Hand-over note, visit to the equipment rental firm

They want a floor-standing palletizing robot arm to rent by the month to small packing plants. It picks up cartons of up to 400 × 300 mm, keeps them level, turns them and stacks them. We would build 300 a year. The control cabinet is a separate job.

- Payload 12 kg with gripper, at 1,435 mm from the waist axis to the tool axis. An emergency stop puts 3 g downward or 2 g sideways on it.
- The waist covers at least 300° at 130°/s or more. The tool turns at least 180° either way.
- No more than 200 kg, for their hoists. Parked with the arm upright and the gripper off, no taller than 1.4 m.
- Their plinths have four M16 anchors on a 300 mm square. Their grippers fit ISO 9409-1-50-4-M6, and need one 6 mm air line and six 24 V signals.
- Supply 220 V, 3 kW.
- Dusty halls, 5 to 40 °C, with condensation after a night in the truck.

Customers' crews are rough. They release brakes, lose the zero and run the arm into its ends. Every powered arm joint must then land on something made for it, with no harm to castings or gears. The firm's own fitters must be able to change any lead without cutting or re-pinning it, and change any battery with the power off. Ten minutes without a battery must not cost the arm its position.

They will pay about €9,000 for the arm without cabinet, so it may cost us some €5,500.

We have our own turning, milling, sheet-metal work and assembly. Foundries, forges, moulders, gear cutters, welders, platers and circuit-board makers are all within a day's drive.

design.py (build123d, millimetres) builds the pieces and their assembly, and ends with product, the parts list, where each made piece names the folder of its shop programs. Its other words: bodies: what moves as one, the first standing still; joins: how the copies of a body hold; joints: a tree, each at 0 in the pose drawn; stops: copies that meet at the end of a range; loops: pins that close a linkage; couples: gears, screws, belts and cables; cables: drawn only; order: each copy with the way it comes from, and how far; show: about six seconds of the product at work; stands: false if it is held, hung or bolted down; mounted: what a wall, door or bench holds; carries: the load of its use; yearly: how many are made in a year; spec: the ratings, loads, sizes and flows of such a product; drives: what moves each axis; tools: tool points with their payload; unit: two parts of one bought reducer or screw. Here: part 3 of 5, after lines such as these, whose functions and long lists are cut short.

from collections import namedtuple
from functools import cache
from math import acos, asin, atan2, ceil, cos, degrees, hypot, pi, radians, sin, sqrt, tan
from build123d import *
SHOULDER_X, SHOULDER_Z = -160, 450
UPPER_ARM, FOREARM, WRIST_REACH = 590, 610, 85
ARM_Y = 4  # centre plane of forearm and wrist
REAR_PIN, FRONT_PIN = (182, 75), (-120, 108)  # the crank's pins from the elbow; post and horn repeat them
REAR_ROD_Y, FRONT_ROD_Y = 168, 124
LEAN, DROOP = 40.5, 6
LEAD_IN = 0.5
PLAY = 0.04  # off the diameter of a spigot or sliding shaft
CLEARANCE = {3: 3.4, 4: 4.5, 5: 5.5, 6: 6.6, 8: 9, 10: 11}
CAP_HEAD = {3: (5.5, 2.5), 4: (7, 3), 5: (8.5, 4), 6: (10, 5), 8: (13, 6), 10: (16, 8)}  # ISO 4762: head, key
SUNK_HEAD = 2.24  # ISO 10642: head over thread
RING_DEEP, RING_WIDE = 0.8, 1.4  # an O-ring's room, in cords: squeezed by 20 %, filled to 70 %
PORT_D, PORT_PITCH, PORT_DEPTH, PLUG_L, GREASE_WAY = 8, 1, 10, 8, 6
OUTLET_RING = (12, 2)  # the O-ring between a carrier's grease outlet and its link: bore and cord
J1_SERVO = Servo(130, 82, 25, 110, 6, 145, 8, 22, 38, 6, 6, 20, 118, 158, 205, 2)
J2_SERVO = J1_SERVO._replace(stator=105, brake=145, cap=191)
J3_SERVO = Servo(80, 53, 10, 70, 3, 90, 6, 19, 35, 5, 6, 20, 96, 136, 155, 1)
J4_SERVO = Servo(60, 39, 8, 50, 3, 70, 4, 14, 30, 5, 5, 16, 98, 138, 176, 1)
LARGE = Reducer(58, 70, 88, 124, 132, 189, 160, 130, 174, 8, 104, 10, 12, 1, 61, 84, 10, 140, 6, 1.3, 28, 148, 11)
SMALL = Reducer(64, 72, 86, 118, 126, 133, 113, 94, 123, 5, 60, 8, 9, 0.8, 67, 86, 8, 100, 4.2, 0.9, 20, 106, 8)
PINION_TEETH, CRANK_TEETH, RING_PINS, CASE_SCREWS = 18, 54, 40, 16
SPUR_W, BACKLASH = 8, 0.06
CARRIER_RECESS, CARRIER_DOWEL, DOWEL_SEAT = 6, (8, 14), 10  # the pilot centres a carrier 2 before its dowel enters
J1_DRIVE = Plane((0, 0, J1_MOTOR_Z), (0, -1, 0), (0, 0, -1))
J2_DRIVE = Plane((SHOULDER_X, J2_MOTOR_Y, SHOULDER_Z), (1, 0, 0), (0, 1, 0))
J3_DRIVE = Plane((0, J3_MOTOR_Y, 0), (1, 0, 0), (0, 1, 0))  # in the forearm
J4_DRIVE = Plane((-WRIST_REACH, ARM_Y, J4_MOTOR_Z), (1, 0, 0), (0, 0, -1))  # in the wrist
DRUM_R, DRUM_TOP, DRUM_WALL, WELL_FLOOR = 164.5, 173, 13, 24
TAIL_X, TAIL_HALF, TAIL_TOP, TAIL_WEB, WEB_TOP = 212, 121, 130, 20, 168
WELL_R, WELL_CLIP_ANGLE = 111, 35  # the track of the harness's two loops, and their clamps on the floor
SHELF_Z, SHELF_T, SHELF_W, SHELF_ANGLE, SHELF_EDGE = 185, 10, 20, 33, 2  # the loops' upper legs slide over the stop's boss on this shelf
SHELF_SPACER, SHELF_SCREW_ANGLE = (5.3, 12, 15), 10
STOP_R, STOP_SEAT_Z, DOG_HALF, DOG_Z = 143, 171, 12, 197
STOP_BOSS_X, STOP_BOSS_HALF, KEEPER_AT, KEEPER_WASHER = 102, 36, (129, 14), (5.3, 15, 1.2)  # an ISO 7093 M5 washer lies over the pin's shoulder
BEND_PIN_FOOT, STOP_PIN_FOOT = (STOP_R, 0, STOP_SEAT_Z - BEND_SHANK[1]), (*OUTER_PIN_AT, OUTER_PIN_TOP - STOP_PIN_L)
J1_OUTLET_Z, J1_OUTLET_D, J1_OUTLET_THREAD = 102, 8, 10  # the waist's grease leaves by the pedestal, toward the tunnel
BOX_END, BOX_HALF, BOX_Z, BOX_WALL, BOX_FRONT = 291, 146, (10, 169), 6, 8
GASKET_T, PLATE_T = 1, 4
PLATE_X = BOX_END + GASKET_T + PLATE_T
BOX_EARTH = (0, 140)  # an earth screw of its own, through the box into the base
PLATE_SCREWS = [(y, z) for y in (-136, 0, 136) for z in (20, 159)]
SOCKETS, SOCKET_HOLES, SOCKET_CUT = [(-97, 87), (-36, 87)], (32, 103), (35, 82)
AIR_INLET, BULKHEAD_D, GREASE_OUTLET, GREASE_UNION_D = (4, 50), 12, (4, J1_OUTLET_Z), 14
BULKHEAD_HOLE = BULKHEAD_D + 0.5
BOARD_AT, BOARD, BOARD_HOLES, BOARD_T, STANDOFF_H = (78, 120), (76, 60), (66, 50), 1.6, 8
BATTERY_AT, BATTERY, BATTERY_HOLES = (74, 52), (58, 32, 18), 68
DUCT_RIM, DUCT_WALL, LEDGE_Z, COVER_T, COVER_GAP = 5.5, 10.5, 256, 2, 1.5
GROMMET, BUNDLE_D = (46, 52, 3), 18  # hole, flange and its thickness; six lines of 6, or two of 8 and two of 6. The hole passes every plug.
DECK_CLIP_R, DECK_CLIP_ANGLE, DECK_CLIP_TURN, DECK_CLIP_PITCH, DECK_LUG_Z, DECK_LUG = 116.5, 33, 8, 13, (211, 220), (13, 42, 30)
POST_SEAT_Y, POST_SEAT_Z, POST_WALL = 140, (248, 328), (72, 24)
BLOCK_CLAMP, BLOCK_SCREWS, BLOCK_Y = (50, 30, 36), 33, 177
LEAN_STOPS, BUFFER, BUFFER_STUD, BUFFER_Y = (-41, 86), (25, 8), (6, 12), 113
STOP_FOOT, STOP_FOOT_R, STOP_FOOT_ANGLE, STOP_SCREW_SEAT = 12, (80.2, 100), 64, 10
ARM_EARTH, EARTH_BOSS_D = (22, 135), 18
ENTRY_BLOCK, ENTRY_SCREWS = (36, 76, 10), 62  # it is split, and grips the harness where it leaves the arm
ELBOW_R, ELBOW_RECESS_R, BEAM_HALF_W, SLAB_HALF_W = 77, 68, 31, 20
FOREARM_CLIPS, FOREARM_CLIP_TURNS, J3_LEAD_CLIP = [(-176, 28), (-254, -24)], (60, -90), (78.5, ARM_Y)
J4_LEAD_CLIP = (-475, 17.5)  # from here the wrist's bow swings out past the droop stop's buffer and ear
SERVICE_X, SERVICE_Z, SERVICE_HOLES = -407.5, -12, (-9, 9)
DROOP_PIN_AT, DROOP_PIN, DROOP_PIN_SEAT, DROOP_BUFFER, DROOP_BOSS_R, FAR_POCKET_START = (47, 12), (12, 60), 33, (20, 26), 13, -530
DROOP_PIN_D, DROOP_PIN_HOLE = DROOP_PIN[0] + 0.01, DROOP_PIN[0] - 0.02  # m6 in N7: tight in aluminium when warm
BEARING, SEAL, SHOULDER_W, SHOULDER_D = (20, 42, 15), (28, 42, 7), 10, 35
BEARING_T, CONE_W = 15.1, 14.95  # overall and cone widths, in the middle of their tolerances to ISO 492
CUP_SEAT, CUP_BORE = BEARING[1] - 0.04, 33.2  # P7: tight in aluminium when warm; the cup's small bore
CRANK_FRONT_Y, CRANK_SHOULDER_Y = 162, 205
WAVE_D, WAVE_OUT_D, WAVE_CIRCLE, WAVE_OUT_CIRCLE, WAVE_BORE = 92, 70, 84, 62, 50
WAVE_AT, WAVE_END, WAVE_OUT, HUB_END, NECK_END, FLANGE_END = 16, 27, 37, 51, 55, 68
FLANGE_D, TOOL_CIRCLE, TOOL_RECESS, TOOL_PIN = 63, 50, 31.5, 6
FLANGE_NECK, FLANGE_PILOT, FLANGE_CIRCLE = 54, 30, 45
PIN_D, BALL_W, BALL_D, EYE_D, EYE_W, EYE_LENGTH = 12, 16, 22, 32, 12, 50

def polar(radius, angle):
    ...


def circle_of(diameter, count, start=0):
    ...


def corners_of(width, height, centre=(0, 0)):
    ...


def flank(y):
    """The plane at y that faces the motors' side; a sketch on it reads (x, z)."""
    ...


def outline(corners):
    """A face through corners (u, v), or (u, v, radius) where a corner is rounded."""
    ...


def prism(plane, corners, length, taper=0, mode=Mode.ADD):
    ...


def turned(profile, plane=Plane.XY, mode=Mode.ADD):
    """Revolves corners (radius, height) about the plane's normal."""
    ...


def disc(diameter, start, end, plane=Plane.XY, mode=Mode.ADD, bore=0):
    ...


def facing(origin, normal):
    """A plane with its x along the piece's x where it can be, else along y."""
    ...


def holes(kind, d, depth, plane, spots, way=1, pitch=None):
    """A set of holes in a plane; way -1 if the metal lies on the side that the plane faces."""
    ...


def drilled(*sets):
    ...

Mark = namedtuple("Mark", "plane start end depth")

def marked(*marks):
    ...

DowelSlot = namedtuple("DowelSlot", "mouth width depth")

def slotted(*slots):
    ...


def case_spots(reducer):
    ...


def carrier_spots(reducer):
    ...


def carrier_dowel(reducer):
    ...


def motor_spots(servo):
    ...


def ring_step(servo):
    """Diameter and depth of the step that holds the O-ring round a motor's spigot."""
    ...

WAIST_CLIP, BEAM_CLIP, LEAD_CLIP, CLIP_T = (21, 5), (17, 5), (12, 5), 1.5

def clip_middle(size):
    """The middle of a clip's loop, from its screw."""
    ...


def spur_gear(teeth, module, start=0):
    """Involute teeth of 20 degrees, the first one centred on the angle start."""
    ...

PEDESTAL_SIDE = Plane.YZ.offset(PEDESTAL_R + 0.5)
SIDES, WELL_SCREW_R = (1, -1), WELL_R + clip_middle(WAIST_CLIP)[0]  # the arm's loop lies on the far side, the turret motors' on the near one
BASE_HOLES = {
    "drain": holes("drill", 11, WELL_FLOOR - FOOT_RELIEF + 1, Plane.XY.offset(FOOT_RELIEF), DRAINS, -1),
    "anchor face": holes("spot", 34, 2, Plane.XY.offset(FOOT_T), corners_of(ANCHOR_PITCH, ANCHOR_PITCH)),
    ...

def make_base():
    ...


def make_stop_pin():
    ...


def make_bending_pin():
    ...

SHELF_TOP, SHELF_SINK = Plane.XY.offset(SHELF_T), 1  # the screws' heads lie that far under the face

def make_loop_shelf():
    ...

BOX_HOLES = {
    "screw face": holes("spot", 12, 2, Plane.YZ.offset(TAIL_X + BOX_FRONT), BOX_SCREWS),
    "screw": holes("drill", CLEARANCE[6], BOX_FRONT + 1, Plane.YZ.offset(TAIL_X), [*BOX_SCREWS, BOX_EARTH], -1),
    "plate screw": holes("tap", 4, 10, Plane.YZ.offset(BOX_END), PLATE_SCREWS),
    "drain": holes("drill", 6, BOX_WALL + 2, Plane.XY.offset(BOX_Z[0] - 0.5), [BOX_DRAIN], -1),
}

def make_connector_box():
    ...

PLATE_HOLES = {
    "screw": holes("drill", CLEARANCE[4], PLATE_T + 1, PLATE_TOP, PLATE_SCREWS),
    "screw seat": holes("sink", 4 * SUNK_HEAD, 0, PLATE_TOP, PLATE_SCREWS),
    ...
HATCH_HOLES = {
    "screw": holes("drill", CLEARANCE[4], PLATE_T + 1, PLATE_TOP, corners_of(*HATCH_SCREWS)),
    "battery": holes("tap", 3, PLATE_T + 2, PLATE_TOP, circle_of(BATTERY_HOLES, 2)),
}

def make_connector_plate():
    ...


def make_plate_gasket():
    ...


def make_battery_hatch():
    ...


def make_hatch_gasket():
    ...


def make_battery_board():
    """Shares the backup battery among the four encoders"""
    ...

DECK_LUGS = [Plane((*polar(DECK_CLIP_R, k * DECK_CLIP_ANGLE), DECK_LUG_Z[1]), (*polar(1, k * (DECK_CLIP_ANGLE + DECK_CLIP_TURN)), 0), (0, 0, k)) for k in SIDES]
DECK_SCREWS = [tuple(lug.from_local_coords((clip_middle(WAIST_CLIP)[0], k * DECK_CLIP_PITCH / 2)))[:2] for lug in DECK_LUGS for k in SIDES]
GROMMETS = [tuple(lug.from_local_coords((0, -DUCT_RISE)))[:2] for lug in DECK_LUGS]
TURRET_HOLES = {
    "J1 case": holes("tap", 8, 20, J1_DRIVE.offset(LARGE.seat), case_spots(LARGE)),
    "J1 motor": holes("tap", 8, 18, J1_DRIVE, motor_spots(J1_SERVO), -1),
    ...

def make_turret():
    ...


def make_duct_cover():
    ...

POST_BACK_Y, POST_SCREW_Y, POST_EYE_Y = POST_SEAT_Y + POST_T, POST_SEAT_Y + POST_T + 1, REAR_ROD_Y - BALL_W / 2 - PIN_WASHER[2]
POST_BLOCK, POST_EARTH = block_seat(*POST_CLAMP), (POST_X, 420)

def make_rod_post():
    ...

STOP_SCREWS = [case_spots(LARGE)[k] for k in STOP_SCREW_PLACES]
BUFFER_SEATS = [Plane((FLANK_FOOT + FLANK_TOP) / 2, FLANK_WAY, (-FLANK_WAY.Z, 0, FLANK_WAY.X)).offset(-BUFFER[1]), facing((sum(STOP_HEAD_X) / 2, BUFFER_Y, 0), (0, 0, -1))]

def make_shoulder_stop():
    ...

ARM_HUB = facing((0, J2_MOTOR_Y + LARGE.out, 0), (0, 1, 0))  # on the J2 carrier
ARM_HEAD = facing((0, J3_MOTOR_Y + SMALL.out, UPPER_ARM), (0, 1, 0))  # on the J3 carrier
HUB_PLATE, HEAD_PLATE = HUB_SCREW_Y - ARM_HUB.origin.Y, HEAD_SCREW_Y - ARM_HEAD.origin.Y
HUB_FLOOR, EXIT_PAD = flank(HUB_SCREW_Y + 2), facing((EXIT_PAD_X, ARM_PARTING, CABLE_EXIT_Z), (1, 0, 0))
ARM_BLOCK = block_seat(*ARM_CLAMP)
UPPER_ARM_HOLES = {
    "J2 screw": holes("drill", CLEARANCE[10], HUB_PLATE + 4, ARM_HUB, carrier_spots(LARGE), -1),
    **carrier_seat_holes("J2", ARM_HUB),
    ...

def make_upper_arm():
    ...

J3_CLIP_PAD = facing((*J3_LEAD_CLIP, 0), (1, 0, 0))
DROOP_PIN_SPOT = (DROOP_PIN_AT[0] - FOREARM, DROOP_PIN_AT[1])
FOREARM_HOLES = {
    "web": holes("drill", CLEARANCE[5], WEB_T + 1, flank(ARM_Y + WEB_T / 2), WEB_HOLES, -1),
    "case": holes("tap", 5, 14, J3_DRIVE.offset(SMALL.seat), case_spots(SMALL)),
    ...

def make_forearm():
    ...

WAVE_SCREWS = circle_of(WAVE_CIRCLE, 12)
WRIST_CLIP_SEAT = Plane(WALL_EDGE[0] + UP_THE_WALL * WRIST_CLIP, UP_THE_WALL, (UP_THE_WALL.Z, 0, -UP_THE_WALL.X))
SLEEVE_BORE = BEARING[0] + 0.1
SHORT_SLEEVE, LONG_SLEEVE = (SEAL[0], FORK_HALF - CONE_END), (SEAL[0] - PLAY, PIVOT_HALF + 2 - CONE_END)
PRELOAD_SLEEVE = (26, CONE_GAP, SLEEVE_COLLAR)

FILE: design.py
def sleeve_profile(outside, length, collar=None):
    r, bore, middle = outside / 2, SLEEVE_BORE / 2, []
    if collar:
        rim, start, end = collar[0] / 2, (length - collar[1]) / 2, (length + collar[1]) / 2
        middle = [(r, start), (rim, start), (rim, end), (r, end)]
    return [(bore, LEAD_IN), (bore + LEAD_IN, 0), (r - 0.5, 0), (r, 0.5), *middle, (r, length - 0.5), (r - 0.5, length), (bore + LEAD_IN, length), (bore, length - LEAD_IN)]


def sleeve(size):
    with BuildPart() as ring:
        turned(sleeve_profile(*size))
    return ring.part


@cache
def make_preload_sleeve():
    return sleeve(PRELOAD_SLEEVE)


@cache
def make_short_seal_sleeve():
    return sleeve(SHORT_SLEEVE)


@cache
def make_long_seal_sleeve():
    return sleeve(LONG_SLEEVE)


# Input gears, along their drives. The keyway is to DIN 6885, and ends in a relief for the broach.
Pinion = namedtuple("Pinion", "servo reducer hub start neck keyway screw_l")
LARGE_PINION, SMALL_PINION = Pinion(J1_SERVO, LARGE, 36, 11, 15, 13.8, 45), Pinion(J3_SERVO, SMALL, 32, 9, 12, 12.3, 55)
PINION_WEB, KEY_RELIEF = 4, 4


def pinion_teeth(p):
    return p.reducer.gear_at - 1, p.reducer.gear_at + SPUR_W + 2


def pinion_profiles(p):
    """Outside and inside of the blank, each from the hub's end to the gear's."""
    (first, last), hub, bore, floor = pinion_teeth(p), p.hub / 2, p.servo.shaft / 2, p.servo.shaft_l
    tip, hole, relief = p.reducer.module * (PINION_TEETH / 2 + 1), CLEARANCE[p.servo.tip_screw] / 2, p.keyway + 0.4
    return ([(hub - 0.5, p.start), (hub, p.start + 0.5), (hub, floor + PINION_WEB - 1), (hub - 1, floor + PINION_WEB), (p.neck / 2, floor + PINION_WEB),
             (p.neck / 2, first), (tip, first), (tip, last - 0.5), (tip - 0.5, last)],
            [(bore + 0.5, p.start), (bore, p.start + 0.5), (bore, floor - KEY_RELIEF), (relief, floor - KEY_RELIEF), (relief, floor), (hole, floor), (hole, last)])


def input_gear(p):
    (outside, inside), (first, last) = pinion_profiles(p), pinion_teeth(p)
    with BuildPart() as gear:
        turned(outside + inside[::-1])
        with BuildSketch(Plane.XY.offset(first)):
            Circle(p.hub / 2)
            add(spur_gear(PINION_TEETH, p.reducer.module), mode=Mode.SUBTRACT)
        extrude(amount=last - first, mode=Mode.SUBTRACT)
        prism(Plane.XY.offset(p.start), corners_of(p.keyway, p.servo.key, (p.keyway / 2, 0)), p.servo.shaft_l - p.start - 1, mode=Mode.SUBTRACT)
    return gear.part


@cache
def make_large_input_gear():
    return input_gear(LARGE_PINION)


@cache
def make_small_input_gear():
    return input_gear(SMALL_PINION)


# J4 housing, output hub and tool flange, along the J4 drive
WAVE_PILOT, J4_ROOM = 2, 6
J4_HOUSING_HOLES = {
    "gear screw": holes("drill", CLEARANCE[3], WAVE_AT + 1, Plane.XY, WAVE_SCREWS, -1),
    "motor": holes("tap", 4, 10, Plane.XY, motor_spots(J4_SERVO), -1),
}


def j4_housing_profile():
    r, spigot, pilot = (WAVE_D - PLAY) / 2, J4_SERVO.spigot / 2, WAVE_OUT_CIRCLE / 2 - 1
    step, deep = ring_step(J4_SERVO)
    return [(step / 2 + 0.3, 0), (r - 0.5, 0), (r, 0.5), (r, WAVE_AT - 0.5), (r - 0.5, WAVE_AT), (pilot + 0.5, WAVE_AT), (pilot, WAVE_AT - 0.5),
            (pilot, J4_ROOM), (spigot, J4_ROOM), (spigot, deep), (step / 2, deep), (step / 2, 0.3)]


@cache
def make_j4_housing():
    with BuildPart() as housing:
        turned(j4_housing_profile())
        drilled(*J4_HOUSING_HOLES.values())
    return housing.part


HUB_SCREWS, FLANGE_SCREWS = circle_of(WAVE_OUT_CIRCLE, 12, 15), circle_of(FLANGE_CIRCLE, 8, 22.5)
FLANGE_DOWEL, HUB_ROOM, FLANGE_PILOT_H = [(-FLANGE_CIRCLE / 2, 0)], 26, 3
FLANGE_PIN, FLANGE_PIN_PROUD = (4, 12), 4  # the dowel is pressed into the tool flange, and stands that far into the hub's slot
HUB_DOWEL_SLOT = DowelSlot(Plane.XY.offset(HUB_END).shift_origin((*FLANGE_DOWEL[0], HUB_END)), FLANGE_PIN[0] + PLAY, FLANGE_PIN_PROUD + 1)
OUTPUT_HUB_HOLES = {
    "gear screw": holes("drill", CLEARANCE[3], HUB_END - WAVE_OUT + 1, Plane.XY.offset(HUB_END), HUB_SCREWS),
    "flange screw": holes("tap", 4, 10, Plane.XY.offset(HUB_END), FLANGE_SCREWS),
}


def output_hub_profile():
    r, pilot, socket, start = WAVE_OUT_D / 2, (WAVE_BORE - PLAY) / 2, FLANGE_PILOT / 2, WAVE_OUT - 1.5
    floor = HUB_END - FLANGE_PILOT_H - 0.5
    return [(0, WAVE_OUT + 5), (HUB_ROOM / 2, WAVE_OUT + 5), (HUB_ROOM / 2, start), (pilot - 0.4, start), (pilot, start + 0.4), (pilot, WAVE_OUT), (r - 0.5, WAVE_OUT),
            (r, WAVE_OUT + 0.5), (r, HUB_END - 0.5), (r - 0.5, HUB_END), (socket + 0.5, HUB_END), (socket, HUB_END - 0.5), (socket, floor), (0, floor)]


@cache
def make_output_hub():
    with BuildPart() as hub:
        turned(output_hub_profile())
        drilled(*OUTPUT_HUB_HOLES.values())
        slotted(HUB_DOWEL_SLOT)
    return hub.part


TOOL_FACE, FLANGE_SCREW_SEAT = Plane.XY.offset(FLANGE_END), 8
FLANGE_MARK = Mark(TOOL_FACE, (0, -FLANGE_D / 2 - 4), (0, -FLANGE_D / 2), FLANGE_END - NECK_END + 0.5)
TOOL_FLANGE_HOLES = {
    "screw": holes("drill", CLEARANCE[4], FLANGE_END - HUB_END + 1, TOOL_FACE, FLANGE_SCREWS),
    "screw seat": holes("spot", 8, FLANGE_SCREW_SEAT, TOOL_FACE, FLANGE_SCREWS),
    "tool screw": holes("tap", 6, 9, TOOL_FACE, circle_of(TOOL_CIRCLE, 4, 45)),
    "tool pin": holes("ream", TOOL_PIN, 7, TOOL_FACE, [(TOOL_CIRCLE / 2, 0)]),
    "dowel": holes("ream", FLANGE_PIN[0], FLANGE_END - HUB_END + 1, TOOL_FACE, FLANGE_DOWEL),
}


def tool_flange_profile():
    r, pilot, neck, recess, start = FLANGE_D / 2, (FLANGE_PILOT - PLAY) / 2, FLANGE_NECK / 2, TOOL_RECESS / 2, HUB_END - FLANGE_PILOT_H
    return [(0, start), (pilot - 0.5, start), (pilot, start + 0.5), (pilot, HUB_END), (neck, HUB_END), (neck, NECK_END), (r - 0.5, NECK_END), (r, NECK_END + 0.5),
            (r, FLANGE_END - 0.5), (r - 0.5, FLANGE_END), (recess + 0.3, FLANGE_END), (recess, FLANGE_END - 0.3), (recess, FLANGE_END - 6), (0, FLANGE_END - 6)]


@cache
def make_tool_flange():
    with BuildPart() as flange:
        turned(tool_flange_profile())
        drilled(*TOOL_FLANGE_HOLES.values())
        marked(FLANGE_MARK)
    return flange.part


# The bracket for the tool's air and signal outlets. Its foot lies on z = 0 and its leg stands at -x.
SERVICE_T, SERVICE_W, SERVICE_FOOT, SERVICE_LEG, SERVICE_PORT_Z = 2, 46, (-20, 8), 32, 20
SERVICE_PORTS = (-11, 11)


@cache
def make_service_bracket():
    (back, front), t = SERVICE_FOOT, SERVICE_T
    with BuildPart() as bracket:
        prism(Plane.XZ.offset(-SERVICE_W / 2), [(front, 0), (front, t), (back + t, t, t), (back + t, SERVICE_LEG), (back, SERVICE_LEG), (back, 0, 2 * t)], SERVICE_W)
        drilled(holes("drill", CLEARANCE[5], t + 1, Plane.XY.offset(t), [(0, y) for y in SERVICE_HOLES]),
                holes("drill", BULKHEAD_HOLE, t + 1, Plane.YZ.offset(back + t), [(y, SERVICE_PORT_Z) for y in SERVICE_PORTS]))
    return bracket.part


# ================================================================ bought: servo motors, along their drives
def servo_section(s, shrink=0):
    """The frame, with its corners scalloped for the mounting screws."""
    scallop, half = CAP_HEAD[s.screw][0] / 2 + (3.5 if s.frame > 100 else 1), (s.frame - shrink) / 2
    pitch = 2 * (motor_spots(s)[0][0] - scallop + s.frame / 4)
    with BuildSketch() as section:
        Rectangle(2 * half, 2 * half)
        with GridLocations(pitch, pitch, 2, 2):
            RectangleRounded(s.frame / 2, s.frame / 2, scallop, mode=Mode.SUBTRACT)
        fillet([v for v in section.vertices() if max(abs(v.X), abs(v.Y)) > half - 0.01], 2.5)
    return section.sketch


def corner_nicks(s, z):
    """The small frames are nicked at the corners, where two housings meet."""
    if s.frame < 100:
        disc(2 * s.frame, z - 2.5, z, mode=Mode.SUBTRACT, bore=s.circle + 1 if s.frame > 60 else s.circle - 4)


ELBOW_SOCKET = (12, 22, 28)  # J1's power socket is angled, so that its plug goes on from behind: rise, barrel and reach


def power_plug(s):
    """Height over the axis, width, and place along the drive of the power connector."""
    return {130: (89, 42, -86), 80: (54, 26, -70), 60: (44, 26, -80)}[s.frame]


def encoder_plug(s):
    return {130: (67, 38, 23 - s.cap), 80: (43, 20, 13 - s.cap), 60: (36, 20, -s.brake - 12)}[s.frame]


@cache
def make_servo_stator(s):
    high, wide, at = power_plug(s)
    with BuildPart() as case:
        with BuildSketch():
            Rectangle(s.frame, s.frame)
            Circle(s.corner, mode=Mode.INTERSECT)
            with Locations(*motor_spots(s)):
                Circle(CLEARANCE[s.screw] / 2, mode=Mode.SUBTRACT)
        extrude(amount=-s.flange)
        extrude(Plane.XY.offset(-s.flange) * servo_section(s, 1), s.flange - s.stator)
        spigot = (s.spigot - PLAY) / 2
        turned([(0, 0), (spigot, 0), (spigot, s.spigot_h - 0.3), (spigot - 0.3, s.spigot_h), (0, s.spigot_h)])
        prism(Plane.YZ.offset(s.frame / 2 - 2), [(*c, 3) for c in corners_of(wide, wide * 0.9, (0, at))], high - s.frame / 2 + 2)
        if s == J4_SERVO:  # the plug's hood slopes away at its top, and has a latch
            prism(flank(wide), [(high - 7, at - wide / 2), (high + 1, at - wide / 2), (high + 1, at - wide / 2 + 8)], 2 * wide, mode=Mode.SUBTRACT)
            prism(facing((high, 0, at + 2), (1, 0, 0)), corners_of(wide / 2, 3), 1.5)
        if s.frame > 100:
            rise, barrel, reach = ELBOW_SOCKET
            disc(30, high, high + (barrel + 3 if s == J1_SERVO else 19), facing((0, 0, at), (1, 0, 0)))
            if s == J1_SERVO:
                disc(barrel, 0, reach, facing((high + rise + 0.5, 0, at), (0, -1, 0)))
            for v in (-36, -27, 27, 36):  # grooves in the sides
                for plane in (Plane.XZ, Plane.YZ):
                    for k in (-1, 1):
                        prism(plane.offset(k * (s.frame / 2 - 2)), corners_of(3, s.stator - s.flange - 10, (v, 3 - (s.flange + s.stator) / 2)), 4 * k, mode=Mode.SUBTRACT)
        disc(s.frame / 2 + 1, 14 - s.stator, -14, mode=Mode.SUBTRACT)
        disc(s.shaft + 0.1, -s.cap, 10, mode=Mode.SUBTRACT)
    return case.part


@cache
def make_servo_brake(s):
    with BuildPart() as brake:
        extrude(Plane.XY.offset(-s.stator) * servo_section(s), s.stator - s.brake)
        chamfer(brake.faces().sort_by(Axis.Z)[-1].edges(), 0.6)
        corner_nicks(s, -s.stator)
        disc(s.frame * 0.62, -s.stator - 16, -s.stator - 9, mode=Mode.SUBTRACT)
        disc(s.shaft + 0.1, -s.cap, 0, mode=Mode.SUBTRACT)
    return brake.part


@cache
def make_servo_encoder(s):
    high, wide, at = encoder_plug(s)
    start = Plane.XY.offset(-s.brake)
    with BuildPart() as cap:
        if s.frame > 100:
            disc(100, -s.brake - 4, -s.brake)
            with BuildSketch(start):
                Rectangle(84, 92)
                with Locations(*corners_of(84, 92)):
                    Circle(19, mode=Mode.SUBTRACT)
                add(outline([(20, -30), (high - 10, -wide / 2), (high, -wide / 2), (high, wide / 2), (high - 10, wide / 2), (20, 30)]))
            extrude(amount=s.brake - s.cap)
            disc(800, -60, 60, facing((0, 0, 400 - s.cap), (0, 1, 0)), Mode.INTERSECT)  # the crowned end
            with Locations(*[(x, y, -s.brake - 6) for x, y in corners_of(64, 62)]):
                Cylinder(4, 5)
            socket = facing((high, 0, at + 2), (1, 0, 0))  # on a square flange with four screws
            prism(socket, [(*c, 3) for c in corners_of(wide - 3, wide - 4)], 2)
            disc(28, 0, 12, socket)
            with Locations(socket), GridLocations(27, 27, 2, 2):
                Cylinder(2, 7)
        else:
            crown = 7 if s.frame > 60 else 2
            extrude(start * servo_section(s), s.brake - s.cap + crown)
            chamfer(cap.faces().sort_by(Axis.Z)[-1].edges(), 0.6)
            corner_nicks(s, -s.brake)
            turned([(0, crown - s.cap), (s.frame / 2 - 0.5, crown - s.cap), (s.frame / 3, -s.cap), (0, -s.cap)])
            if s.frame > 60:  # the hood over the socket, and the cap's screws
                prism(Plane.XY.offset(crown - s.cap), [(10, -10), (s.frame / 2, -16), (s.frame / 2, 16), (10, 10)], 1 - crown)
                with Locations(*[(x, y, crown - s.cap) for x, y in corners_of(s.frame - 7, 45)]):
                    Cylinder(1.5, 2)
            prism(Plane.YZ.offset(s.frame / 2 - 2), [(*c, 2) for c in corners_of(wide, 12 if s.frame > 60 else 20, (0, at))], high - s.frame / 2 + 2)
        disc(s.frame * 0.5, -s.brake - 11, -s.brake, mode=Mode.SUBTRACT)
    return cap.part


def key_at(s):
    """The middle of the key's underside; the keyway is to DIN 6885."""
    return Pos(s.shaft / 2 - {5: 3, 6: 3.5}[s.key], 0, s.shaft_l - KEY_RELIEF - 1 - s.key_l / 2)


@cache
def make_servo_rotor(s):
    with BuildPart() as rotor:
        disc(s.shaft, -s.brake - 8, s.shaft_l)
        chamfer(rotor.edges().sort_by(Axis.Z)[-1], LEAD_IN)
        disc(s.frame / 2, 14.2 - s.stator, -14.2)  # magnets
        disc(s.frame * 0.6, -s.stator - 15, -s.stator - 10)  # brake disc
        disc(s.frame * 0.45, -s.brake - 8, -s.brake - 6)  # code disc
        add(key_at(s) * make_key(s.key, s.key_l), mode=Mode.SUBTRACT)
        disc(s.tip_screw, s.shaft_l - 17, s.shaft_l, mode=Mode.SUBTRACT)
    return rotor.part


@cache
def make_key(width, length):
    with BuildPart() as key:
        with BuildSketch(Plane.YZ):
            SlotOverall(length, width, rotation=90)
        extrude(amount=width)
    return key.part


# ================================================================ bought: reducers, along their drives
CASE_CORD, CASE_RING_AT = 2, 4  # the O-ring on a case's pilot, and its place from the end


def crank_circle(r):
    return r.module * (PINION_TEETH + CRANK_TEETH)


def disc_levels(r):
    return r.discs_at, r.discs_at + r.disc_w + 1


def bearing_levels(r):
    return r.discs_at - 1 - r.bearing_w, r.discs_at + 2 * r.disc_w + 2


def carrier_thread(r):
    return {10: 22, 8: 17.5}[r.out_screw]


@cache
def make_reducer_case(r):
    (first, second), pilot, gears = bearing_levels(r), (r.pilot - 2 * PLAY) / 2, (crank_circle(r) + r.module * (CRANK_TEETH + 2)) / 2 + 1.2
    with BuildPart() as case:
        turned([(gears, r.face), (pilot - 0.5, r.face), (pilot, r.face + 0.5), (pilot, r.seat), (r.outside / 2, r.seat), (r.outside / 2, r.flange - 1), (r.outside / 2 - 1, r.flange),
                (pilot, r.flange), (pilot, r.end), (r.bearing / 2, r.end), (r.bearing / 2, second), (r.pin_circle / 2, second), (r.pin_circle / 2, first + r.bearing_w),
                (r.bearing / 2, first + r.bearing_w), (r.bearing / 2, first), (gears, first)])
        at, half = r.face + CASE_RING_AT, RING_WIDE * CASE_CORD / 2
        disc(r.pilot, at - half, at + half, mode=Mode.SUBTRACT, bore=r.pilot - 2 * RING_DEEP * CASE_CORD)
        with BuildSketch(Plane.XY.offset(r.discs_at)):
            with PolarLocations(r.pin_circle / 2, RING_PINS):
                Circle(r.pin / 2)
        extrude(amount=2 * r.disc_w + 1)
        drilled(holes("drill", CLEARANCE[r.case_screw], r.flange - r.seat + 1, Plane.XY.offset(r.flange), case_spots(r)))
    return case.part


@cache
def make_reducer_carrier(r):
    (first, second), across = bearing_levels(r), r.carrier - 0.04
    with BuildPart() as carrier:
        disc(across, first, first + r.bearing_w, bore=r.disc_hole - 4)
        turned([(0, second), (across / 2, second), (across / 2, r.out - 0.5), (across / 2 - 0.5, r.out), (0, r.out)])
        with BuildSketch(Plane.XY.offset(first + r.bearing_w)):
            with PolarLocations(crank_circle(r) / 2, 3, 60):
                Circle(r.disc_hole / 2 - r.throw - 0.5)
        extrude(amount=second - first - r.bearing_w)
        end = Plane.XY.offset(r.out)
        drilled(holes("spot", r.disc_hole / 2 + 0.1, second + 3.6 - first, Plane.XY.offset(first), circle_of(crank_circle(r), 3), -1),
                holes("spot", r.out_screw, carrier_thread(r), end, carrier_spots(r)), holes("spot", CARRIER_DOWEL[0], DOWEL_SEAT, end, carrier_dowel(r)))
        disc(J1_OUTLET_D, second, r.out, mode=Mode.SUBTRACT)  # the grease leaves here
    return carrier.part


@cache
def make_reducer_crank(r):
    with BuildPart() as crank:
        extrude(Plane.XY.offset(r.gear_at) * spur_gear(CRANK_TEETH, r.module, 180 / CRANK_TEETH), SPUR_W, dir=(0, 0, 1))
        disc(r.disc_hole / 2, r.gear_at + 1, bearing_levels(r)[1] + 3.5)
        for level, way in zip(disc_levels(r), (1, -1)):  # eccentrics, with their needle bearings
            disc(r.disc_hole - 0.1, level, level + r.disc_w, Plane((way * r.throw, 0, 0)))
    return crank.part


@cache
def make_cycloid_disc(r):
    def rim(t):
        radius, n = r.pin_circle / 2, RING_PINS
        centre = Vector(polar(radius, t)) - Vector(polar(r.throw, n * t))
        return centre - (Vector(polar(radius, t)) - Vector(polar(r.throw * n, n * t))).normalized() * (r.pin / 2 + 0.15)

    lobe = 360 / (RING_PINS - 1)
    with BuildPart() as plate:
        with BuildSketch():
            with BuildLine():
                for k in range(RING_PINS - 1):
                    Spline([rim(lobe * (k + f)) for f in (0, 0.03, 0.07, 0.13, 0.22, 0.35, 0.5, 0.65, 0.78, 0.87, 0.93, 0.97, 1)])
            make_face()
            Circle(r.disc_hole / 2 - 2, mode=Mode.SUBTRACT)
            with PolarLocations(crank_circle(r) / 2, 6):
                Circle(r.disc_hole / 2, mode=Mode.SUBTRACT)
        extrude(amount=r.disc_w)
    return plate.part


@cache
def make_ring(bore, outside, width):
    with BuildPart() as ring:
        disc(outside, 0, width, bore=bore)
    return ring.part


@cache
def make_lip_seal(bore, outside, width, grip=0.3):
    """Its lip is drawn as it lies free, grip into the shaft."""
    a, b = bore / 2, outside / 2
    with BuildPart() as seal:
        turned([(b, 0), (b, width), (a + 1, width), (a - grip, width * 0.4), (a + 1, width * 0.2), (a + 2, width * 0.4), (a + 2.2, width - 1.5), (b - 1.5, width - 1.5), (b - 1.5, 0)])
    return seal.part


WAVE_SCREW_SEAT = WAVE_END - 2.2
WAVE_RINGS = (73, 1.5), (53, 1.5)  # O-rings in the unit's two faces: bore and cord


def face_groove(ring, z, way):
    bore, cord = ring
    disc(bore + 2 * RING_WIDE * cord, z, z + way * RING_DEEP * cord, mode=Mode.SUBTRACT, bore=bore)


@cache
def make_flexspline():
    """The fixed part: outer ring of the crossed roller bearing, and the flexspline's hat."""
    r, pilot, inner, cup = WAVE_D / 2, WAVE_OUT_CIRCLE / 2 - 1.01, WAVE_OUT_D / 2 + 0.05, WAVE_BORE / 2 - 0.2
    with BuildPart() as case:
        turned([(cup - 0.8, WAVE_AT - WAVE_PILOT), (pilot, WAVE_AT - WAVE_PILOT), (pilot, WAVE_AT), (r - 0.5, WAVE_AT), (r, WAVE_AT + 0.5), (r, WAVE_END), (inner, WAVE_END),
                (inner, WAVE_END - 2), (inner + 2.5, WAVE_END - 4.5), (inner, WAVE_END - 7), (inner, WAVE_AT + 2), (cup, WAVE_AT + 2), (cup, WAVE_OUT - 2), (cup - 0.8, WAVE_OUT - 2)])
        face_groove(WAVE_RINGS[0], WAVE_AT, 1)
        face = Plane.XY.offset(WAVE_END)
        drilled(holes("drill", CLEARANCE[3], WAVE_END - WAVE_AT + 1, face, WAVE_SCREWS), holes("spot", 6, WAVE_END - WAVE_SCREW_SEAT, face, WAVE_SCREWS))
    return case.part


@cache
def make_circular_spline():
    """The output: the circular spline on the bearing's inner ring."""
    r, bore = WAVE_OUT_D / 2, WAVE_BORE / 2
    with BuildPart() as ring:
        turned([(bore, WAVE_AT + 2.5), (r, WAVE_AT + 2.5), (r, WAVE_END - 6.9), (r + 2.4, WAVE_END - 4.5), (r, WAVE_END - 2.1), (r, WAVE_END + 3), (r - 0.4, WAVE_END + 3.4),
                (r, WAVE_END + 3.8), (r, WAVE_OUT - 0.4), (r - 0.4, WAVE_OUT), (bore, WAVE_OUT)])
        face_groove(WAVE_RINGS[1], WAVE_OUT, -1)
        drilled(holes("spot", 3, 9, Plane.XY.offset(WAVE_OUT), HUB_SCREWS))
    return ring.part


WAVE_HUB_END = 34


@cache
def make_wave_generator():
    s = J4_SERVO
    with BuildPart() as cam:
        disc(24, J4_ROOM + 1, WAVE_HUB_END)
        disc(WAVE_BORE - 2.2, WAVE_END, WAVE_HUB_END)
        disc(s.shaft, 0, s.shaft_l, mode=Mode.SUBTRACT)
        disc(CLEARANCE[s.tip_screw], 0, WAVE_HUB_END, mode=Mode.SUBTRACT)
        prism(Plane.XY, corners_of(9.3, s.key, (4.65, 0)), s.shaft_l - 2, mode=Mode.SUBTRACT)
    return cam.part


# ================================================================ bought: bearings, rod ends, fittings and screws
@cache
def make_bearing_cup():
    with BuildPart() as cup:
        turned([(CUP_BORE / 2, 0), (BEARING[1] / 2, 0), (BEARING[1] / 2, 12), (19.6, 12)])
    return cup.part


@cache
def make_bearing_cone():
    bore, front = BEARING[0] / 2, BEARING_T - CONE_W
    with BuildPart() as cone:
        turned([(bore, front), (13, front), (13, 1), (16.82, 1), (19.57, 12), (14.5, 13), (14.5, BEARING_T), (bore, BEARING_T)])
    return cone.part


def hexagon(across, start, end, mode=Mode.ADD):
    prism(Plane.XY.offset(start), circle_of(across / cos(radians(30)), 6), end - start, mode=mode)


EYE_THREAD = 24


@cache
def make_rod_end():
    """The eye's axis is y and its shank runs along +z."""
    with BuildPart() as eye:
        turned([(0, -EYE_W / 2), (EYE_D / 2, -EYE_W / 2, 2.5), (EYE_D / 2, EYE_W / 2, 2.5), (0, EYE_W / 2)], Plane.XZ)
        turned([(0, 12), (5.5, 12), (8.75, 19), (8.75, EYE_LENGTH - 8), (11, EYE_LENGTH - 6.5), (11, EYE_LENGTH), (0, EYE_LENGTH)])
        for k in (-1, 1):
            prism(Plane.XY.offset(EYE_LENGTH - 9), corners_of(30, 4, (0, k * 11.5)), 10, mode=Mode.SUBTRACT)
        Sphere(BALL_D / 2 + 0.03, mode=Mode.SUBTRACT)
        disc(12, EYE_LENGTH - EYE_THREAD, EYE_LENGTH, mode=Mode.SUBTRACT)
    return eye.part


@cache
def make_rod_end_ball():
    with BuildPart() as ball:
        Sphere(BALL_D / 2, rotation=(90, 0, 0))
        disc(BALL_D + 2, -BALL_W / 2, BALL_W / 2, Plane.XZ, Mode.INTERSECT, PIN_D)
    return ball.part


SOCKET_FLANGE_T, SOCKET_BACK, BULKHEAD_BACK = 5, -16, -14


@cache
def make_socket():
    """A size 16B bulkhead housing with its insert and locking levers; z = 0 is the plate's face."""
    with BuildPart() as socket:
        with BuildSketch():
            RectangleRounded(43, 113, 4)
            with Locations(*corners_of(*SOCKET_HOLES)):
                Circle(CLEARANCE[4] / 2, mode=Mode.SUBTRACT)
        extrude(amount=SOCKET_FLANGE_T)
        prism(Plane.XY, [(*c, 5) for c in corners_of(43, 92)], 28)
        prism(Plane.XY.offset(20), [(*c, 3) for c in corners_of(36, 85)], 9, mode=Mode.SUBTRACT)
        prism(Plane.XY, [(*c, 2) for c in corners_of(34, 80)], SOCKET_BACK)
        for k in (-1, 1):
            prism(Plane.YZ.offset(-10), [(k * 45, 10), (k * 59, 12, 1), (k * 60, 19, 1), (k * 56, 26, 1), (k * 54, 25), (k * 56, 16), (k * 45, 15)], 20)
    return socket.part


@cache
def make_bulkhead(d=BULKHEAD_D):
    """A bulkhead fitting with a thread of pitch 1; z = 0 is the face of the wall."""
    with BuildPart() as fitting:
        disc(d, BULKHEAD_BACK, 14)
        hexagon(d + 4, 0, 5)
        disc(d - 8, BULKHEAD_BACK, 14, mode=Mode.SUBTRACT)
    return fitting.part


@cache
def make_grease_outlet():
    with BuildPart() as union:
        add(make_bulkhead(GREASE_UNION_D))
        disc(10, 14, 22)  # its blanking plug
    return union.part


HOSE_FITTING_TIP, HOSE_FITTING_END = -7, 21


@cache
def make_hose_fitting():
    with BuildPart() as fitting:
        disc(J1_OUTLET_THREAD, HOSE_FITTING_TIP, 2)
        hexagon(14, 2, 12)
        disc(13, 12, HOSE_FITTING_END)
        disc(GREASE_WAY, HOSE_FITTING_TIP, HOSE_FITTING_END, mode=Mode.SUBTRACT)
    return fitting.part


@cache
def make_grommet():
    """For a sheet that lies on z = 0."""
    (hole, flange, t), bore = GROMMET, BUNDLE_D / 2
    with BuildPart() as grommet:
        turned([(bore, -t), (hole / 2, -t), (flange / 2, -1), (flange / 2, 0), (hole / 2, 0), (hole / 2, COVER_T), (flange / 2, COVER_T), (flange / 2, COVER_T + t, 2), (bore, COVER_T + t)])
    return grommet.part


@cache
def make_block_clamp():
    long, wide, high = BLOCK_CLAMP
    with BuildPart() as clamp:
        with BuildSketch():
            RectangleRounded(long, wide, 7)
            with GridLocations(BLOCK_SCREWS, 0, 2, 1):
                Circle(CLEARANCE[6] / 2, mode=Mode.SUBTRACT)
        extrude(amount=high)
        disc(WAIST_CLIP[0], -wide, wide, facing((0, 0, high / 2), (0, 1, 0)), Mode.SUBTRACT)
    return clamp.part


@cache
def make_buffer():
    """On a steel plate with a stud; z = 0 is its seat."""
    r, high, (stud, length) = BUFFER[0] / 2, BUFFER[1], BUFFER_STUD
    with BuildPart() as buffer:
        turned([(0, -length), (stud / 2, -length), (stud / 2, 0), (r, 0), (r, high, 2), (0, high)])
    return buffer.part


@cache
def make_entry_block():
    wide, long, t = ENTRY_BLOCK
    with BuildPart() as block:
        with BuildSketch():
            RectangleRounded(wide, long, 5)
            Circle(BUNDLE_D / 2, mode=Mode.SUBTRACT)
            with GridLocations(0, ENTRY_SCREWS, 1, 2):
                Circle(CLEARANCE[5] / 2, mode=Mode.SUBTRACT)
        extrude(amount=t)
    return block.part


@cache
def make_battery():
    wide, deep, high = BATTERY
    with BuildPart() as pack:
        prism(Plane.XY, [(*c, 3) for c in corners_of(wide, deep)], high)
        with BuildSketch():
            SlotCenterToCenter(BATTERY_HOLES, 9)
            with GridLocations(BATTERY_HOLES, 0, 2, 1):
                Circle(CLEARANCE[3] / 2, mode=Mode.SUBTRACT)
        extrude(amount=2)
    return pack.part


@cache
def make_cable_clip(size):
    (loop, screw), middle = size, clip_middle(size)
    with BuildPart() as clip:
        disc(loop + 2 * CLIP_T, -6, 6, facing(middle, (0, 1, 0)), bore=loop)
        prism(Plane.XY, [(-6, -6, 3), (middle[0] - 1, -6), (middle[0] - 1, 6), (-6, 6, 3)], CLIP_T)
        disc(CLEARANCE[screw], -1, 3, mode=Mode.SUBTRACT)
    return clip.part


@cache
def make_cap_screw(d, length):
    (head, key), r = CAP_HEAD[d], d / 2
    with BuildPart() as screw:
        turned([(0, -length), (r - 0.4, -length), (r, 0.4 - length), (r, 0), (head / 2, 0), (head / 2, 0.9 * d), (head / 2 - 0.1 * d, d), (0, d)])
        hexagon(key, 0.45 * d, d, Mode.SUBTRACT)
    return screw.part


@cache
def make_sunk_screw(d, length):
    head, r = d * SUNK_HEAD / 2, d / 2
    with BuildPart() as screw:
        turned([(0, -length), (r - 0.4, -length), (r, 0.4 - length), (r, r - head), (head, 0), (0, 0)])
        hexagon({4: 2.5, 5: 3, 6: 4}[d], -0.44 * d, 0, Mode.SUBTRACT)
    return screw.part


@cache
def make_plug():
    r = PORT_D / 2
    with BuildPart() as plug:
        turned([(0, -PLUG_L), (r - 0.6, -PLUG_L), (r, 0.6 - PLUG_L), (r, 0), (0, 0)])
        hexagon(4, -4, 0, Mode.SUBTRACT)
    return plug.part


@cache
def make_nut(d, across, high):
    corner = across / 2 / cos(radians(30))
    with BuildPart() as nut:
        hexagon(across, 0, high)
        turned([(d / 2, 0), (across / 2, 0), (corner + 0.1, 1), (corner + 0.1, high - 1), (across / 2, high), (d / 2, high)], mode=Mode.INTERSECT)
    return nut.part


@cache
def make_lock_nut(d, across, high):
    """With a nylon insert, to ISO 7040."""
    with BuildPart() as nut:
        add(make_nut(d, across, high))
        turned([(d / 2, high), (0.47 * across, high), (0.4 * across, high + 0.3 * d), (d / 2, high + 0.3 * d)])
    return nut.part


LUG_T, LUG_END = 1.5, (20, 0, 2.5)


@cache
def make_earth_lug():
    """An M6 ring terminal on its toothed washer; the lead leaves along x."""
    length, _, r = LUG_END
    with BuildPart() as lug:
        disc(12, 0, LUG_T)
        prism(Plane.XY, corners_of(length, 2 * r, (length / 2, 0)), LUG_T)
        disc(2 * r - 0.2, length - 8, length, facing((0, 0, r), (1, 0, 0)))
        disc(CLEARANCE[6], -1, 3, mode=Mode.SUBTRACT)
    return lug.part


@cache
def make_dowel(d, length):
    with BuildPart() as pin:
        disc(d, 0, length)
        chamfer(pin.edges().filter_by(GeomType.CIRCLE), d / 10)
    return pin.part


@cache
def make_o_ring(bore, cord):
    with BuildPart() as ring:
        Torus((bore + cord) / 2, cord / 2)
    return ring.part


def swung(angle):
    return Rot(0, -angle, 0)


def at_pin(place, offset):
    return Pos(place.position + Vector(offset[0], 0, offset[1]))


def behind_forearm(spot):
    """A place on the forearm's far face."""
    return FORE_AT * Pos(spot[0], ARM_Y + BEAM_HALF_W, spot[1]) * TO_FAR


UPPER_AT = Pos(SHOULDER_X, 0, SHOULDER_Z) * swung(LEAN)
CRANK_AT = Pos((UPPER_AT * Pos(0, 0, UPPER_ARM)).position)
FORE_AT = CRANK_AT * swung(DROOP)
WRIST_AT = Pos((FORE_AT * Pos(-FOREARM, 0, 0)).position)

J1_AT, J2_AT, J3_AT, J4_AT = J1_DRIVE.location, J2_DRIVE.location, FORE_AT * J3_DRIVE.location, WRIST_AT * J4_DRIVE.location
# A carrier turns with the link that it is bolted to. Its reducer's case, on the other link, has a ring pin every 9 degrees.
J1_OUT, J2_OUT = J1_AT, UPPER_AT * ARM_HUB.offset(-LARGE.out).location
J3_OUT = UPPER_AT * ARM_HEAD.offset(-SMALL.out).location
CARRIERS = [(J1_OUT, LARGE), (J2_OUT, LARGE), (J3_OUT, SMALL)]
CASE_TURNS = {"J1": 0, "J2": LEAN, "J3": LEAN - DROOP}  # of each case against its carrier, about the drive
POST_PIN, REAR_CRANK_PIN = at_pin(UPPER_AT, REAR_PIN) * Pos(0, REAR_ROD_Y, 0), at_pin(CRANK_AT, REAR_PIN) * Pos(0, REAR_ROD_Y, 0)
FRONT_CRANK_PIN, HORN_PIN = at_pin(CRANK_AT, FRONT_PIN) * Pos(0, FRONT_ROD_Y, 0), at_pin(WRIST_AT, FRONT_PIN) * Pos(0, FRONT_ROD_Y, 0)
RIGHT_EYES = [POST_PIN * swung(LEAN), FRONT_CRANK_PIN * swung(DROOP + 90)]
LEFT_EYES = [REAR_CRANK_PIN * swung(LEAN + 180), HORN_PIN * swung(DROOP - 90)]
PLATE_AT = Plane.YZ.offset(PLATE_X - PLATE_T).location
FLIP, TO_FAR, TO_NEAR = Rot(180, 0, 0), Rot(-90, 0, 0), Rot(90, 0, 0)  # z to -z, to +y and to -y
CRANK_SHOULDER, WRIST_MIDDLE = CRANK_AT * Pos(0, CRANK_SHOULDER_Y + SHOULDER_W / 2, 0), WRIST_AT * Pos(0, ARM_Y, 0)
BEARING_SEATS = [middle * way * Pos(0, 0, SHOULDER_W / 2) for middle in (CRANK_SHOULDER, WRIST_MIDDLE) for way in (TO_NEAR, TO_FAR)]
SERVICE_AT = behind_forearm((SERVICE_X, SERVICE_Z))
BLOCKS_AT, STOP_AT = [POST_BLOCK.location, UPPER_AT * ARM_BLOCK.location], Pos(SHOULDER_X, 0, SHOULDER_Z)
BUFFERS_AT, DROOP_PIN_PLACE = [STOP_AT * plane.location for plane in BUFFER_SEATS], behind_forearm(DROOP_PIN_SPOT)
BEAM_CLIPS_AT = [behind_forearm(at) * Rot(0, 0, turn) for at, turn in zip(FOREARM_CLIPS, FOREARM_CLIP_TURNS)]
LEAD_CLIPS_AT = [FORE_AT * J3_CLIP_PAD.location * Rot(0, 0, -90), behind_forearm(J4_LEAD_CLIP) * Rot(0, 0, 90), WRIST_AT * WRIST_CLIP_SEAT.location]
ENTRY_AT, J1_OUTLET_AT = UPPER_AT * EXIT_PAD.location, PEDESTAL_SIDE.location * Pos(0, J1_OUTLET_Z)
WELL_CLIPS_AT = [Rot(0, 0, k * WELL_CLIP_ANGLE) * Pos(WELL_SCREW_R, 0, WELL_FLOOR) * Rot(0, 0, 180) for k in SIDES]
DECK_CLIPS_AT = [Plane((*at, DECK_LUG_Z[1] + CLIP_T), -DECK_LUGS[k // 2].x_dir, (0, 0, -1)).location for k, at in enumerate(DECK_SCREWS)]  # their loops hang down
LUGS_AT = [Plane.YZ.offset(TAIL_X + BOX_FRONT).location * Pos(BOX_EARTH) * Rot(0, 0, 180), Pos(POST_EARTH[0], POST_BACK_Y, POST_EARTH[1]) * TO_FAR,
           UPPER_AT * Pos(ARM_EARTH[0], BLOCK_Y, ARM_EARTH[1]) * TO_FAR * Rot(0, 0, -90)]
AIR_INLET_AT, BOARD_PLACE = PLATE_AT * Pos(*AIR_INLET, PLATE_T), PLATE_AT * Pos(*BOARD_AT, -STANDOFF_H) * FLIP
GREASE_OUTLET_AT, HATCH_AT = PLATE_AT * Pos(*GREASE_OUTLET, PLATE_T), PLATE_AT * Pos(*BATTERY_AT, PLATE_T + GASKET_T)
OUTLETS_AT = [SERVICE_AT * Pos(SERVICE_FOOT[0], y, SERVICE_PORT_Z) * Rot(0, -90, 0) for y in SERVICE_PORTS]


def over(h, rise=0, place=Location()):
    """Places for screws or pins that enter a set of holes, that far above the mouths."""
    return [place * Plane(m + h.way * rise, z_dir=h.way).location for m in h.mouths]


def spread(place, spots, z):
    return [place * Pos(x, y, z) for x, y in spots]


def plain_case_spots():
    """The J2 case's screws that do not hold the stop."""
    return [spot for spot in case_spots(LARGE) if spot not in STOP_SCREWS]


def round_spigot(s):
    return Pos(0, 0, ring_step(s)[1] / 2)


def in_face(ring, z, way):
    return Pos(0, 0, z + way * RING_DEEP * ring[1] / 2)


def crank_turn(joint):
    return RING_PINS * CASE_TURNS[joint]


def rotor_at(joint, carrier):
    return carrier * Rot(0, 0, -crank_turn(joint) * CRANK_TEETH / PINION_TEETH)


def cranks_at(joint, carrier, r):
    return [place * Rot(0, 0, crank_turn(joint)) for place in spread(carrier, circle_of(crank_circle(r), 3), 0)]


def discs_at(joint, carrier, r):
    return [carrier * Pos(*polar(r.throw, crank_turn(joint) + turn), level) * Rot(0, 0, turn) for level, turn in zip(disc_levels(r), (0, 180))]


J1_ROTOR, J2_ROTOR, J3_ROTOR = rotor_at("J1", J1_OUT), rotor_at("J2", J2_OUT), rotor_at("J3", J3_OUT)

if __name__ == "__main__":
    assembly = Compound(children=[
        # base
        Location() * make_base(),  # Base-1
        Pos(STOP_PIN_FOOT) * make_stop_pin(),  # Stop pin-1
        Pos(BEND_PIN_FOOT) * make_bending_pin(),  # Bending pin-1
        Pos(*KEEPER_AT, STOP_SEAT_Z) * make_ring(*KEEPER_WASHER),  # Keeper washer-1
        Pos(*KEEPER_AT, STOP_SEAT_Z + KEEPER_WASHER[2]) * make_cap_screw(5, 10),  # Keeper screw-1
        Pos(0, 0, SHELF_Z) * make_loop_shelf(),  # Loop shelf-1
        *[p * make_ring(*SHELF_SPACER) for p in over(BASE_HOLES["shelf"])],  # Shelf spacer
        *[p * make_sunk_screw(5, 35) for p in over(BASE_HOLES["shelf"], SHELF_SPACER[2] + SHELF_T - SHELF_SINK)],  # Shelf screw
        J1_OUTLET_AT * make_hose_fitting(),  # Hose fitting-1
        Location() * make_connector_box(),  # Connector box-1
        *[p * make_cap_screw(6, 20) for p in over(BOX_HOLES["screw face"], -2)],  # Box screw
        PLATE_AT * Pos(0, 0, -GASKET_T) * make_plate_gasket(),  # Plate gasket-1
        PLATE_AT * make_connector_plate(),  # Connector plate-1
        *[p * make_sunk_screw(4, 12) for p in spread(PLATE_AT, PLATE_SCREWS, PLATE_T)],  # Plate screw
        PLATE_AT * Pos(*SOCKETS[0], PLATE_T) * make_socket(),  # Power socket-1
        PLATE_AT * Pos(*SOCKETS[1], PLATE_T) * make_socket(),  # Signal socket-1
        *[p * make_cap_screw(4, 10) for p in over(PLATE_HOLES["socket"], SOCKET_FLANGE_T, PLATE_AT)],  # Socket screw
        AIR_INLET_AT * make_bulkhead(),  # Air inlet-1
        AIR_INLET_AT * Pos(0, 0, -PLATE_T) * FLIP * make_nut(12, 18, 6),  # Bulkhead nut-1
        GREASE_OUTLET_AT * make_grease_outlet(),  # Grease outlet-1
        GREASE_OUTLET_AT * Pos(0, 0, -PLATE_T) * FLIP * make_nut(GREASE_UNION_D, 21, 7),  # Grease outlet nut-1
        *[p * FLIP * make_ring(3, 4.2, PLATE_T + STANDOFF_H) for p in over(PLATE_HOLES["standoff"], 0, PLATE_AT)],  # Standoff
        BOARD_PLACE * make_battery_board(),  # Battery board-1
        *[p * FLIP * make_cap_screw(3, 8) for p in spread(PLATE_AT, corners_of(*BOARD_HOLES, BOARD_AT), -STANDOFF_H - BOARD_T)],  # Board screw
        HATCH_AT * Pos(0, 0, -GASKET_T) * make_hatch_gasket(),  # Hatch gasket-1
        HATCH_AT * make_battery_hatch(),  # Battery hatch-1
        *[p * make_cap_screw(4, 10) for p in over(HATCH_HOLES["screw"], 0, HATCH_AT)],  # Hatch screw
        HATCH_AT * FLIP * make_battery(),  # Battery pack-1
        *[p * FLIP * make_cap_screw(3, 6) for p in over(HATCH_HOLES["battery"], -PLATE_T - 2, HATCH_AT)],  # Battery screw
        *[p * make_cable_clip(WAIST_CLIP) for p in WELL_CLIPS_AT + DECK_CLIPS_AT],  # Harness clamp
        *[p * Pos(0, 0, CLIP_T) * make_cap_screw(5, 10) for p in WELL_CLIPS_AT],  # Harness clamp screw
        *[p * make_cap_screw(5, 10) for p in over(TURRET_HOLES["clip"], CLIP_T)],  # Harness clamp screw
        *[p * make_earth_lug() for p in LUGS_AT],  # Earth lug
        LUGS_AT[0] * Pos(0, 0, LUG_T) * make_cap_screw(6, 20),  # Earth screw-1
        *[p * Pos(0, 0, LUG_T) * make_cap_screw(6, 12) for p in LUGS_AT[1:]],  # Bonding screw
        # reducers of waist and shoulder
        *[p * make_reducer_case(LARGE) for p in (J1_AT, J2_AT)],  # Large reducer case
        *[p * make_reducer_carrier(LARGE) for p in (J1_OUT, J2_OUT)],  # Large reducer carrier
        *[p * make_reducer_crank(LARGE) for p in cranks_at("J1", J1_OUT, LARGE) + cranks_at("J2", J2_OUT, LARGE)],  # Large reducer crank
        *[p * make_cycloid_disc(LARGE) for p in discs_at("J1", J1_OUT, LARGE) + discs_at("J2", J2_OUT, LARGE)],  # Large cycloid disc
        *[p * Pos(0, 0, z) * make_ring(LARGE.carrier, LARGE.bearing, LARGE.bearing_w) for p in (J1_AT, J2_AT) for z in bearing_levels(LARGE)],  # Large main bearing
        *[p * Pos(0, 0, LARGE.end - 6) * make_lip_seal(LARGE.carrier, LARGE.bearing, 6, 1) for p in (J1_AT, J2_AT)],  # Large reducer seal
        *[p * Pos(0, 0, LARGE.face + CASE_RING_AT) * make_o_ring(LARGE.pilot - 2 * CASE_CORD, CASE_CORD) for p in (J1_AT, J2_AT)],  # Large case O-ring
        *[p * make_cap_screw(8, 35) for p in spread(J1_AT, case_spots(LARGE), LARGE.flange) + spread(J2_AT, plain_case_spots(), LARGE.flange)],  # Large case screw
        *[p * make_cap_screw(10, 40) for d in (J1_OUT, J2_OUT) for p in spread(d, carrier_spots(LARGE), LARGE.out + HUB_PLATE)],  # Large carrier screw
        *[p * make_dowel(*CARRIER_DOWEL) for d, r in CARRIERS for p in spread(d, carrier_dowel(r), r.out - DOWEL_SEAT)],  # Carrier dowel
        *[d * in_face(OUTLET_RING, r.out, 1) * make_o_ring(*OUTLET_RING) for d, r in CARRIERS],  # Outlet O-ring
        # turret, with the motors of waist and shoulder
        Location() * make_turret(),  # Turret-1
        J1_AT * make_servo_stator(J1_SERVO),  # J1 motor-1
        J1_AT * make_servo_brake(J1_SERVO),  # J1 brake-1
        J1_AT * make_servo_encoder(J1_SERVO),  # J1 encoder-1
        J1_ROTOR * make_servo_rotor(J1_SERVO),  # J1 rotor-1
        J2_AT * make_servo_stator(J2_SERVO),  # J2 motor-1
        J2_AT * make_servo_brake(J2_SERVO),  # J2 brake-1
        J2_AT * make_servo_encoder(J2_SERVO),  # J2 encoder-1
        J2_ROTOR * make_servo_rotor(J2_SERVO),  # J2 rotor-1
        *[p * key_at(s) * make_key(s.key, s.key_l) for p, s in ((J1_ROTOR, J1_SERVO), (J2_ROTOR, J2_SERVO), (J3_ROTOR, J3_SERVO))],  # Gear key
        *[p * make_large_input_gear() for p in (J1_ROTOR, J2_ROTOR)],  # Large input gear
        *[p * Pos(0, 0, pinion_teeth(LARGE_PINION)[1]) * make_cap_screw(6, LARGE_PINION.screw_l) for p in (J1_ROTOR, J2_ROTOR)],  # Large gear screw
        *[p * round_spigot(J1_SERVO) * make_o_ring(J1_SERVO.spigot, J1_SERVO.cord) for p in (J1_AT, J2_AT)],  # Large motor O-ring
        *[p * FLIP * make_cap_screw(8, 40) for d in (J1_AT, J2_AT) for p in spread(d, motor_spots(J1_SERVO), -J1_SERVO.flange)],  # Large motor screw
        *[p * make_plug() for name in ("J1 inlet", "J2 inlet") for p in over(TURRET_HOLES[name], -0.5)],  # Grease plug
        *[p * make_plug() for name in ("J2 outlet", "J3 outlet") for p in over(UPPER_ARM_HOLES[name], -0.5, UPPER_AT)],  # Grease plug
        *[p * make_plug() for p in over(FOREARM_HOLES["inlet"], -0.5, FORE_AT)],  # Forearm grease plug
        Pos(0, 0, LEDGE_Z) * make_duct_cover(),  # Duct cover-1
        *[Pos(*at, LEDGE_Z) * make_grommet() for at in GROMMETS],  # Duct grommet
        *[p * make_cap_screw(5, 10) for p in over(TURRET_HOLES["cover"], COVER_T)],  # Cover screw
        Location() * make_rod_post(),  # Rod post-1
        *[p * make_cap_screw(8, 25) for p in over(TURRET_HOLES["post screw"], POST_SCREW_Y - POST_SEAT_Y)],  # Post screw
        *[p * make_dowel(8, 20) for p in over(TURRET_HOLES["post dowel"], -10)],  # Post dowel
        STOP_AT * make_shoulder_stop(),  # Shoulder stop-1
        *[p * make_cap_screw(8, 45) for p in spread(J2_AT, STOP_SCREWS, LARGE.flange + STOP_SCREW_SEAT)],  # Shoulder stop screw
        *[p * make_buffer() for p in BUFFERS_AT],  # Shoulder buffer
        # upper arm and elbow
        UPPER_AT * make_upper_arm(),  # Upper arm-1
        ENTRY_AT * make_entry_block(),  # Entry block-1
        *[p * make_cap_screw(5, 20) for p in over(UPPER_ARM_HOLES["entry block"], ENTRY_BLOCK[2], UPPER_AT)],  # Entry block screw
        J3_AT * make_reducer_case(SMALL),  # Small reducer case-1
        J3_OUT * make_reducer_carrier(SMALL),  # Small reducer carrier-1
        *[p * make_reducer_crank(SMALL) for p in cranks_at("J3", J3_OUT, SMALL)],  # Small reducer crank
        *[p * make_cycloid_disc(SMALL) for p in discs_at("J3", J3_OUT, SMALL)],  # Small cycloid disc
        *[J3_AT * Pos(0, 0, z) * make_ring(SMALL.carrier, SMALL.bearing, SMALL.bearing_w) for z in bearing_levels(SMALL)],  # Small main bearing
        J3_AT * Pos(0, 0, SMALL.end - 5) * make_lip_seal(SMALL.carrier, SMALL.bearing, 5, 0.8),  # Small reducer seal-1
        J3_AT * Pos(0, 0, SMALL.face + CASE_RING_AT) * make_o_ring(SMALL.pilot - 2 * CASE_CORD, CASE_CORD),  # Small case O-ring-1
        *[p * make_cap_screw(5, 25) for p in spread(J3_AT, case_spots(SMALL), SMALL.flange)],  # Small case screw
        *[p * make_cap_screw(8, 35) for p in spread(J3_OUT, carrier_spots(SMALL), SMALL.out + HEAD_PLATE)],  # Small carrier screw
        # forearm, with the elbow's motor
        FORE_AT * make_forearm(),  # Forearm-1
        J3_AT * make_servo_stator(J3_SERVO),  # J3 motor-1
        J3_AT * make_servo_brake(J3_SERVO),  # J3 brake-1
        J3_AT * make_servo_encoder(J3_SERVO),  # J3 encoder-1
        J3_ROTOR * make_servo_rotor(J3_SERVO),  # J3 rotor-1
        J3_ROTOR * make_small_input_gear(),  # Small input gear-1
        J3_ROTOR * Pos(0, 0, pinion_teeth(SMALL_PINION)[1]) * make_cap_screw(5, SMALL_PINION.screw_l),  # Small gear screw-1
        J3_AT * round_spigot(J3_SERVO) * make_o_ring(J3_SERVO.spigot, J3_SERVO.cord),  # Small motor O-ring-1
        *[p * make_cap_screw(6, 20) for p in over(FOREARM_HOLES["motor"], J3_SERVO.flange, FORE_AT)],  # Small motor screw
        SERVICE_AT * make_service_bracket(),  # Service bracket-1
        OUTLETS_AT[0] * make_bulkhead(),  # Air outlet-1
        OUTLETS_AT[1] * make_bulkhead(),  # Tool socket-1
        *[p * Pos(0, 0, -SERVICE_T) * FLIP * make_nut(12, 18, 6) for p in OUTLETS_AT],  # Bulkhead nut
        *[p * make_cap_screw(5, 10) for p in over(FOREARM_HOLES["bracket"], SERVICE_T, FORE_AT)],  # Bracket screw
        DROOP_PIN_PLACE * Pos(0, 0, -DROOP_PIN_SEAT) * make_dowel(DROOP_PIN_D, DROOP_PIN[1]),  # Droop pin-1
        DROOP_PIN_PLACE * make_ring(DROOP_PIN[0] + 0.1, *DROOP_BUFFER),  # Droop buffer-1
        *[p * make_block_clamp() for p in BLOCKS_AT],  # Shoulder cable clamp
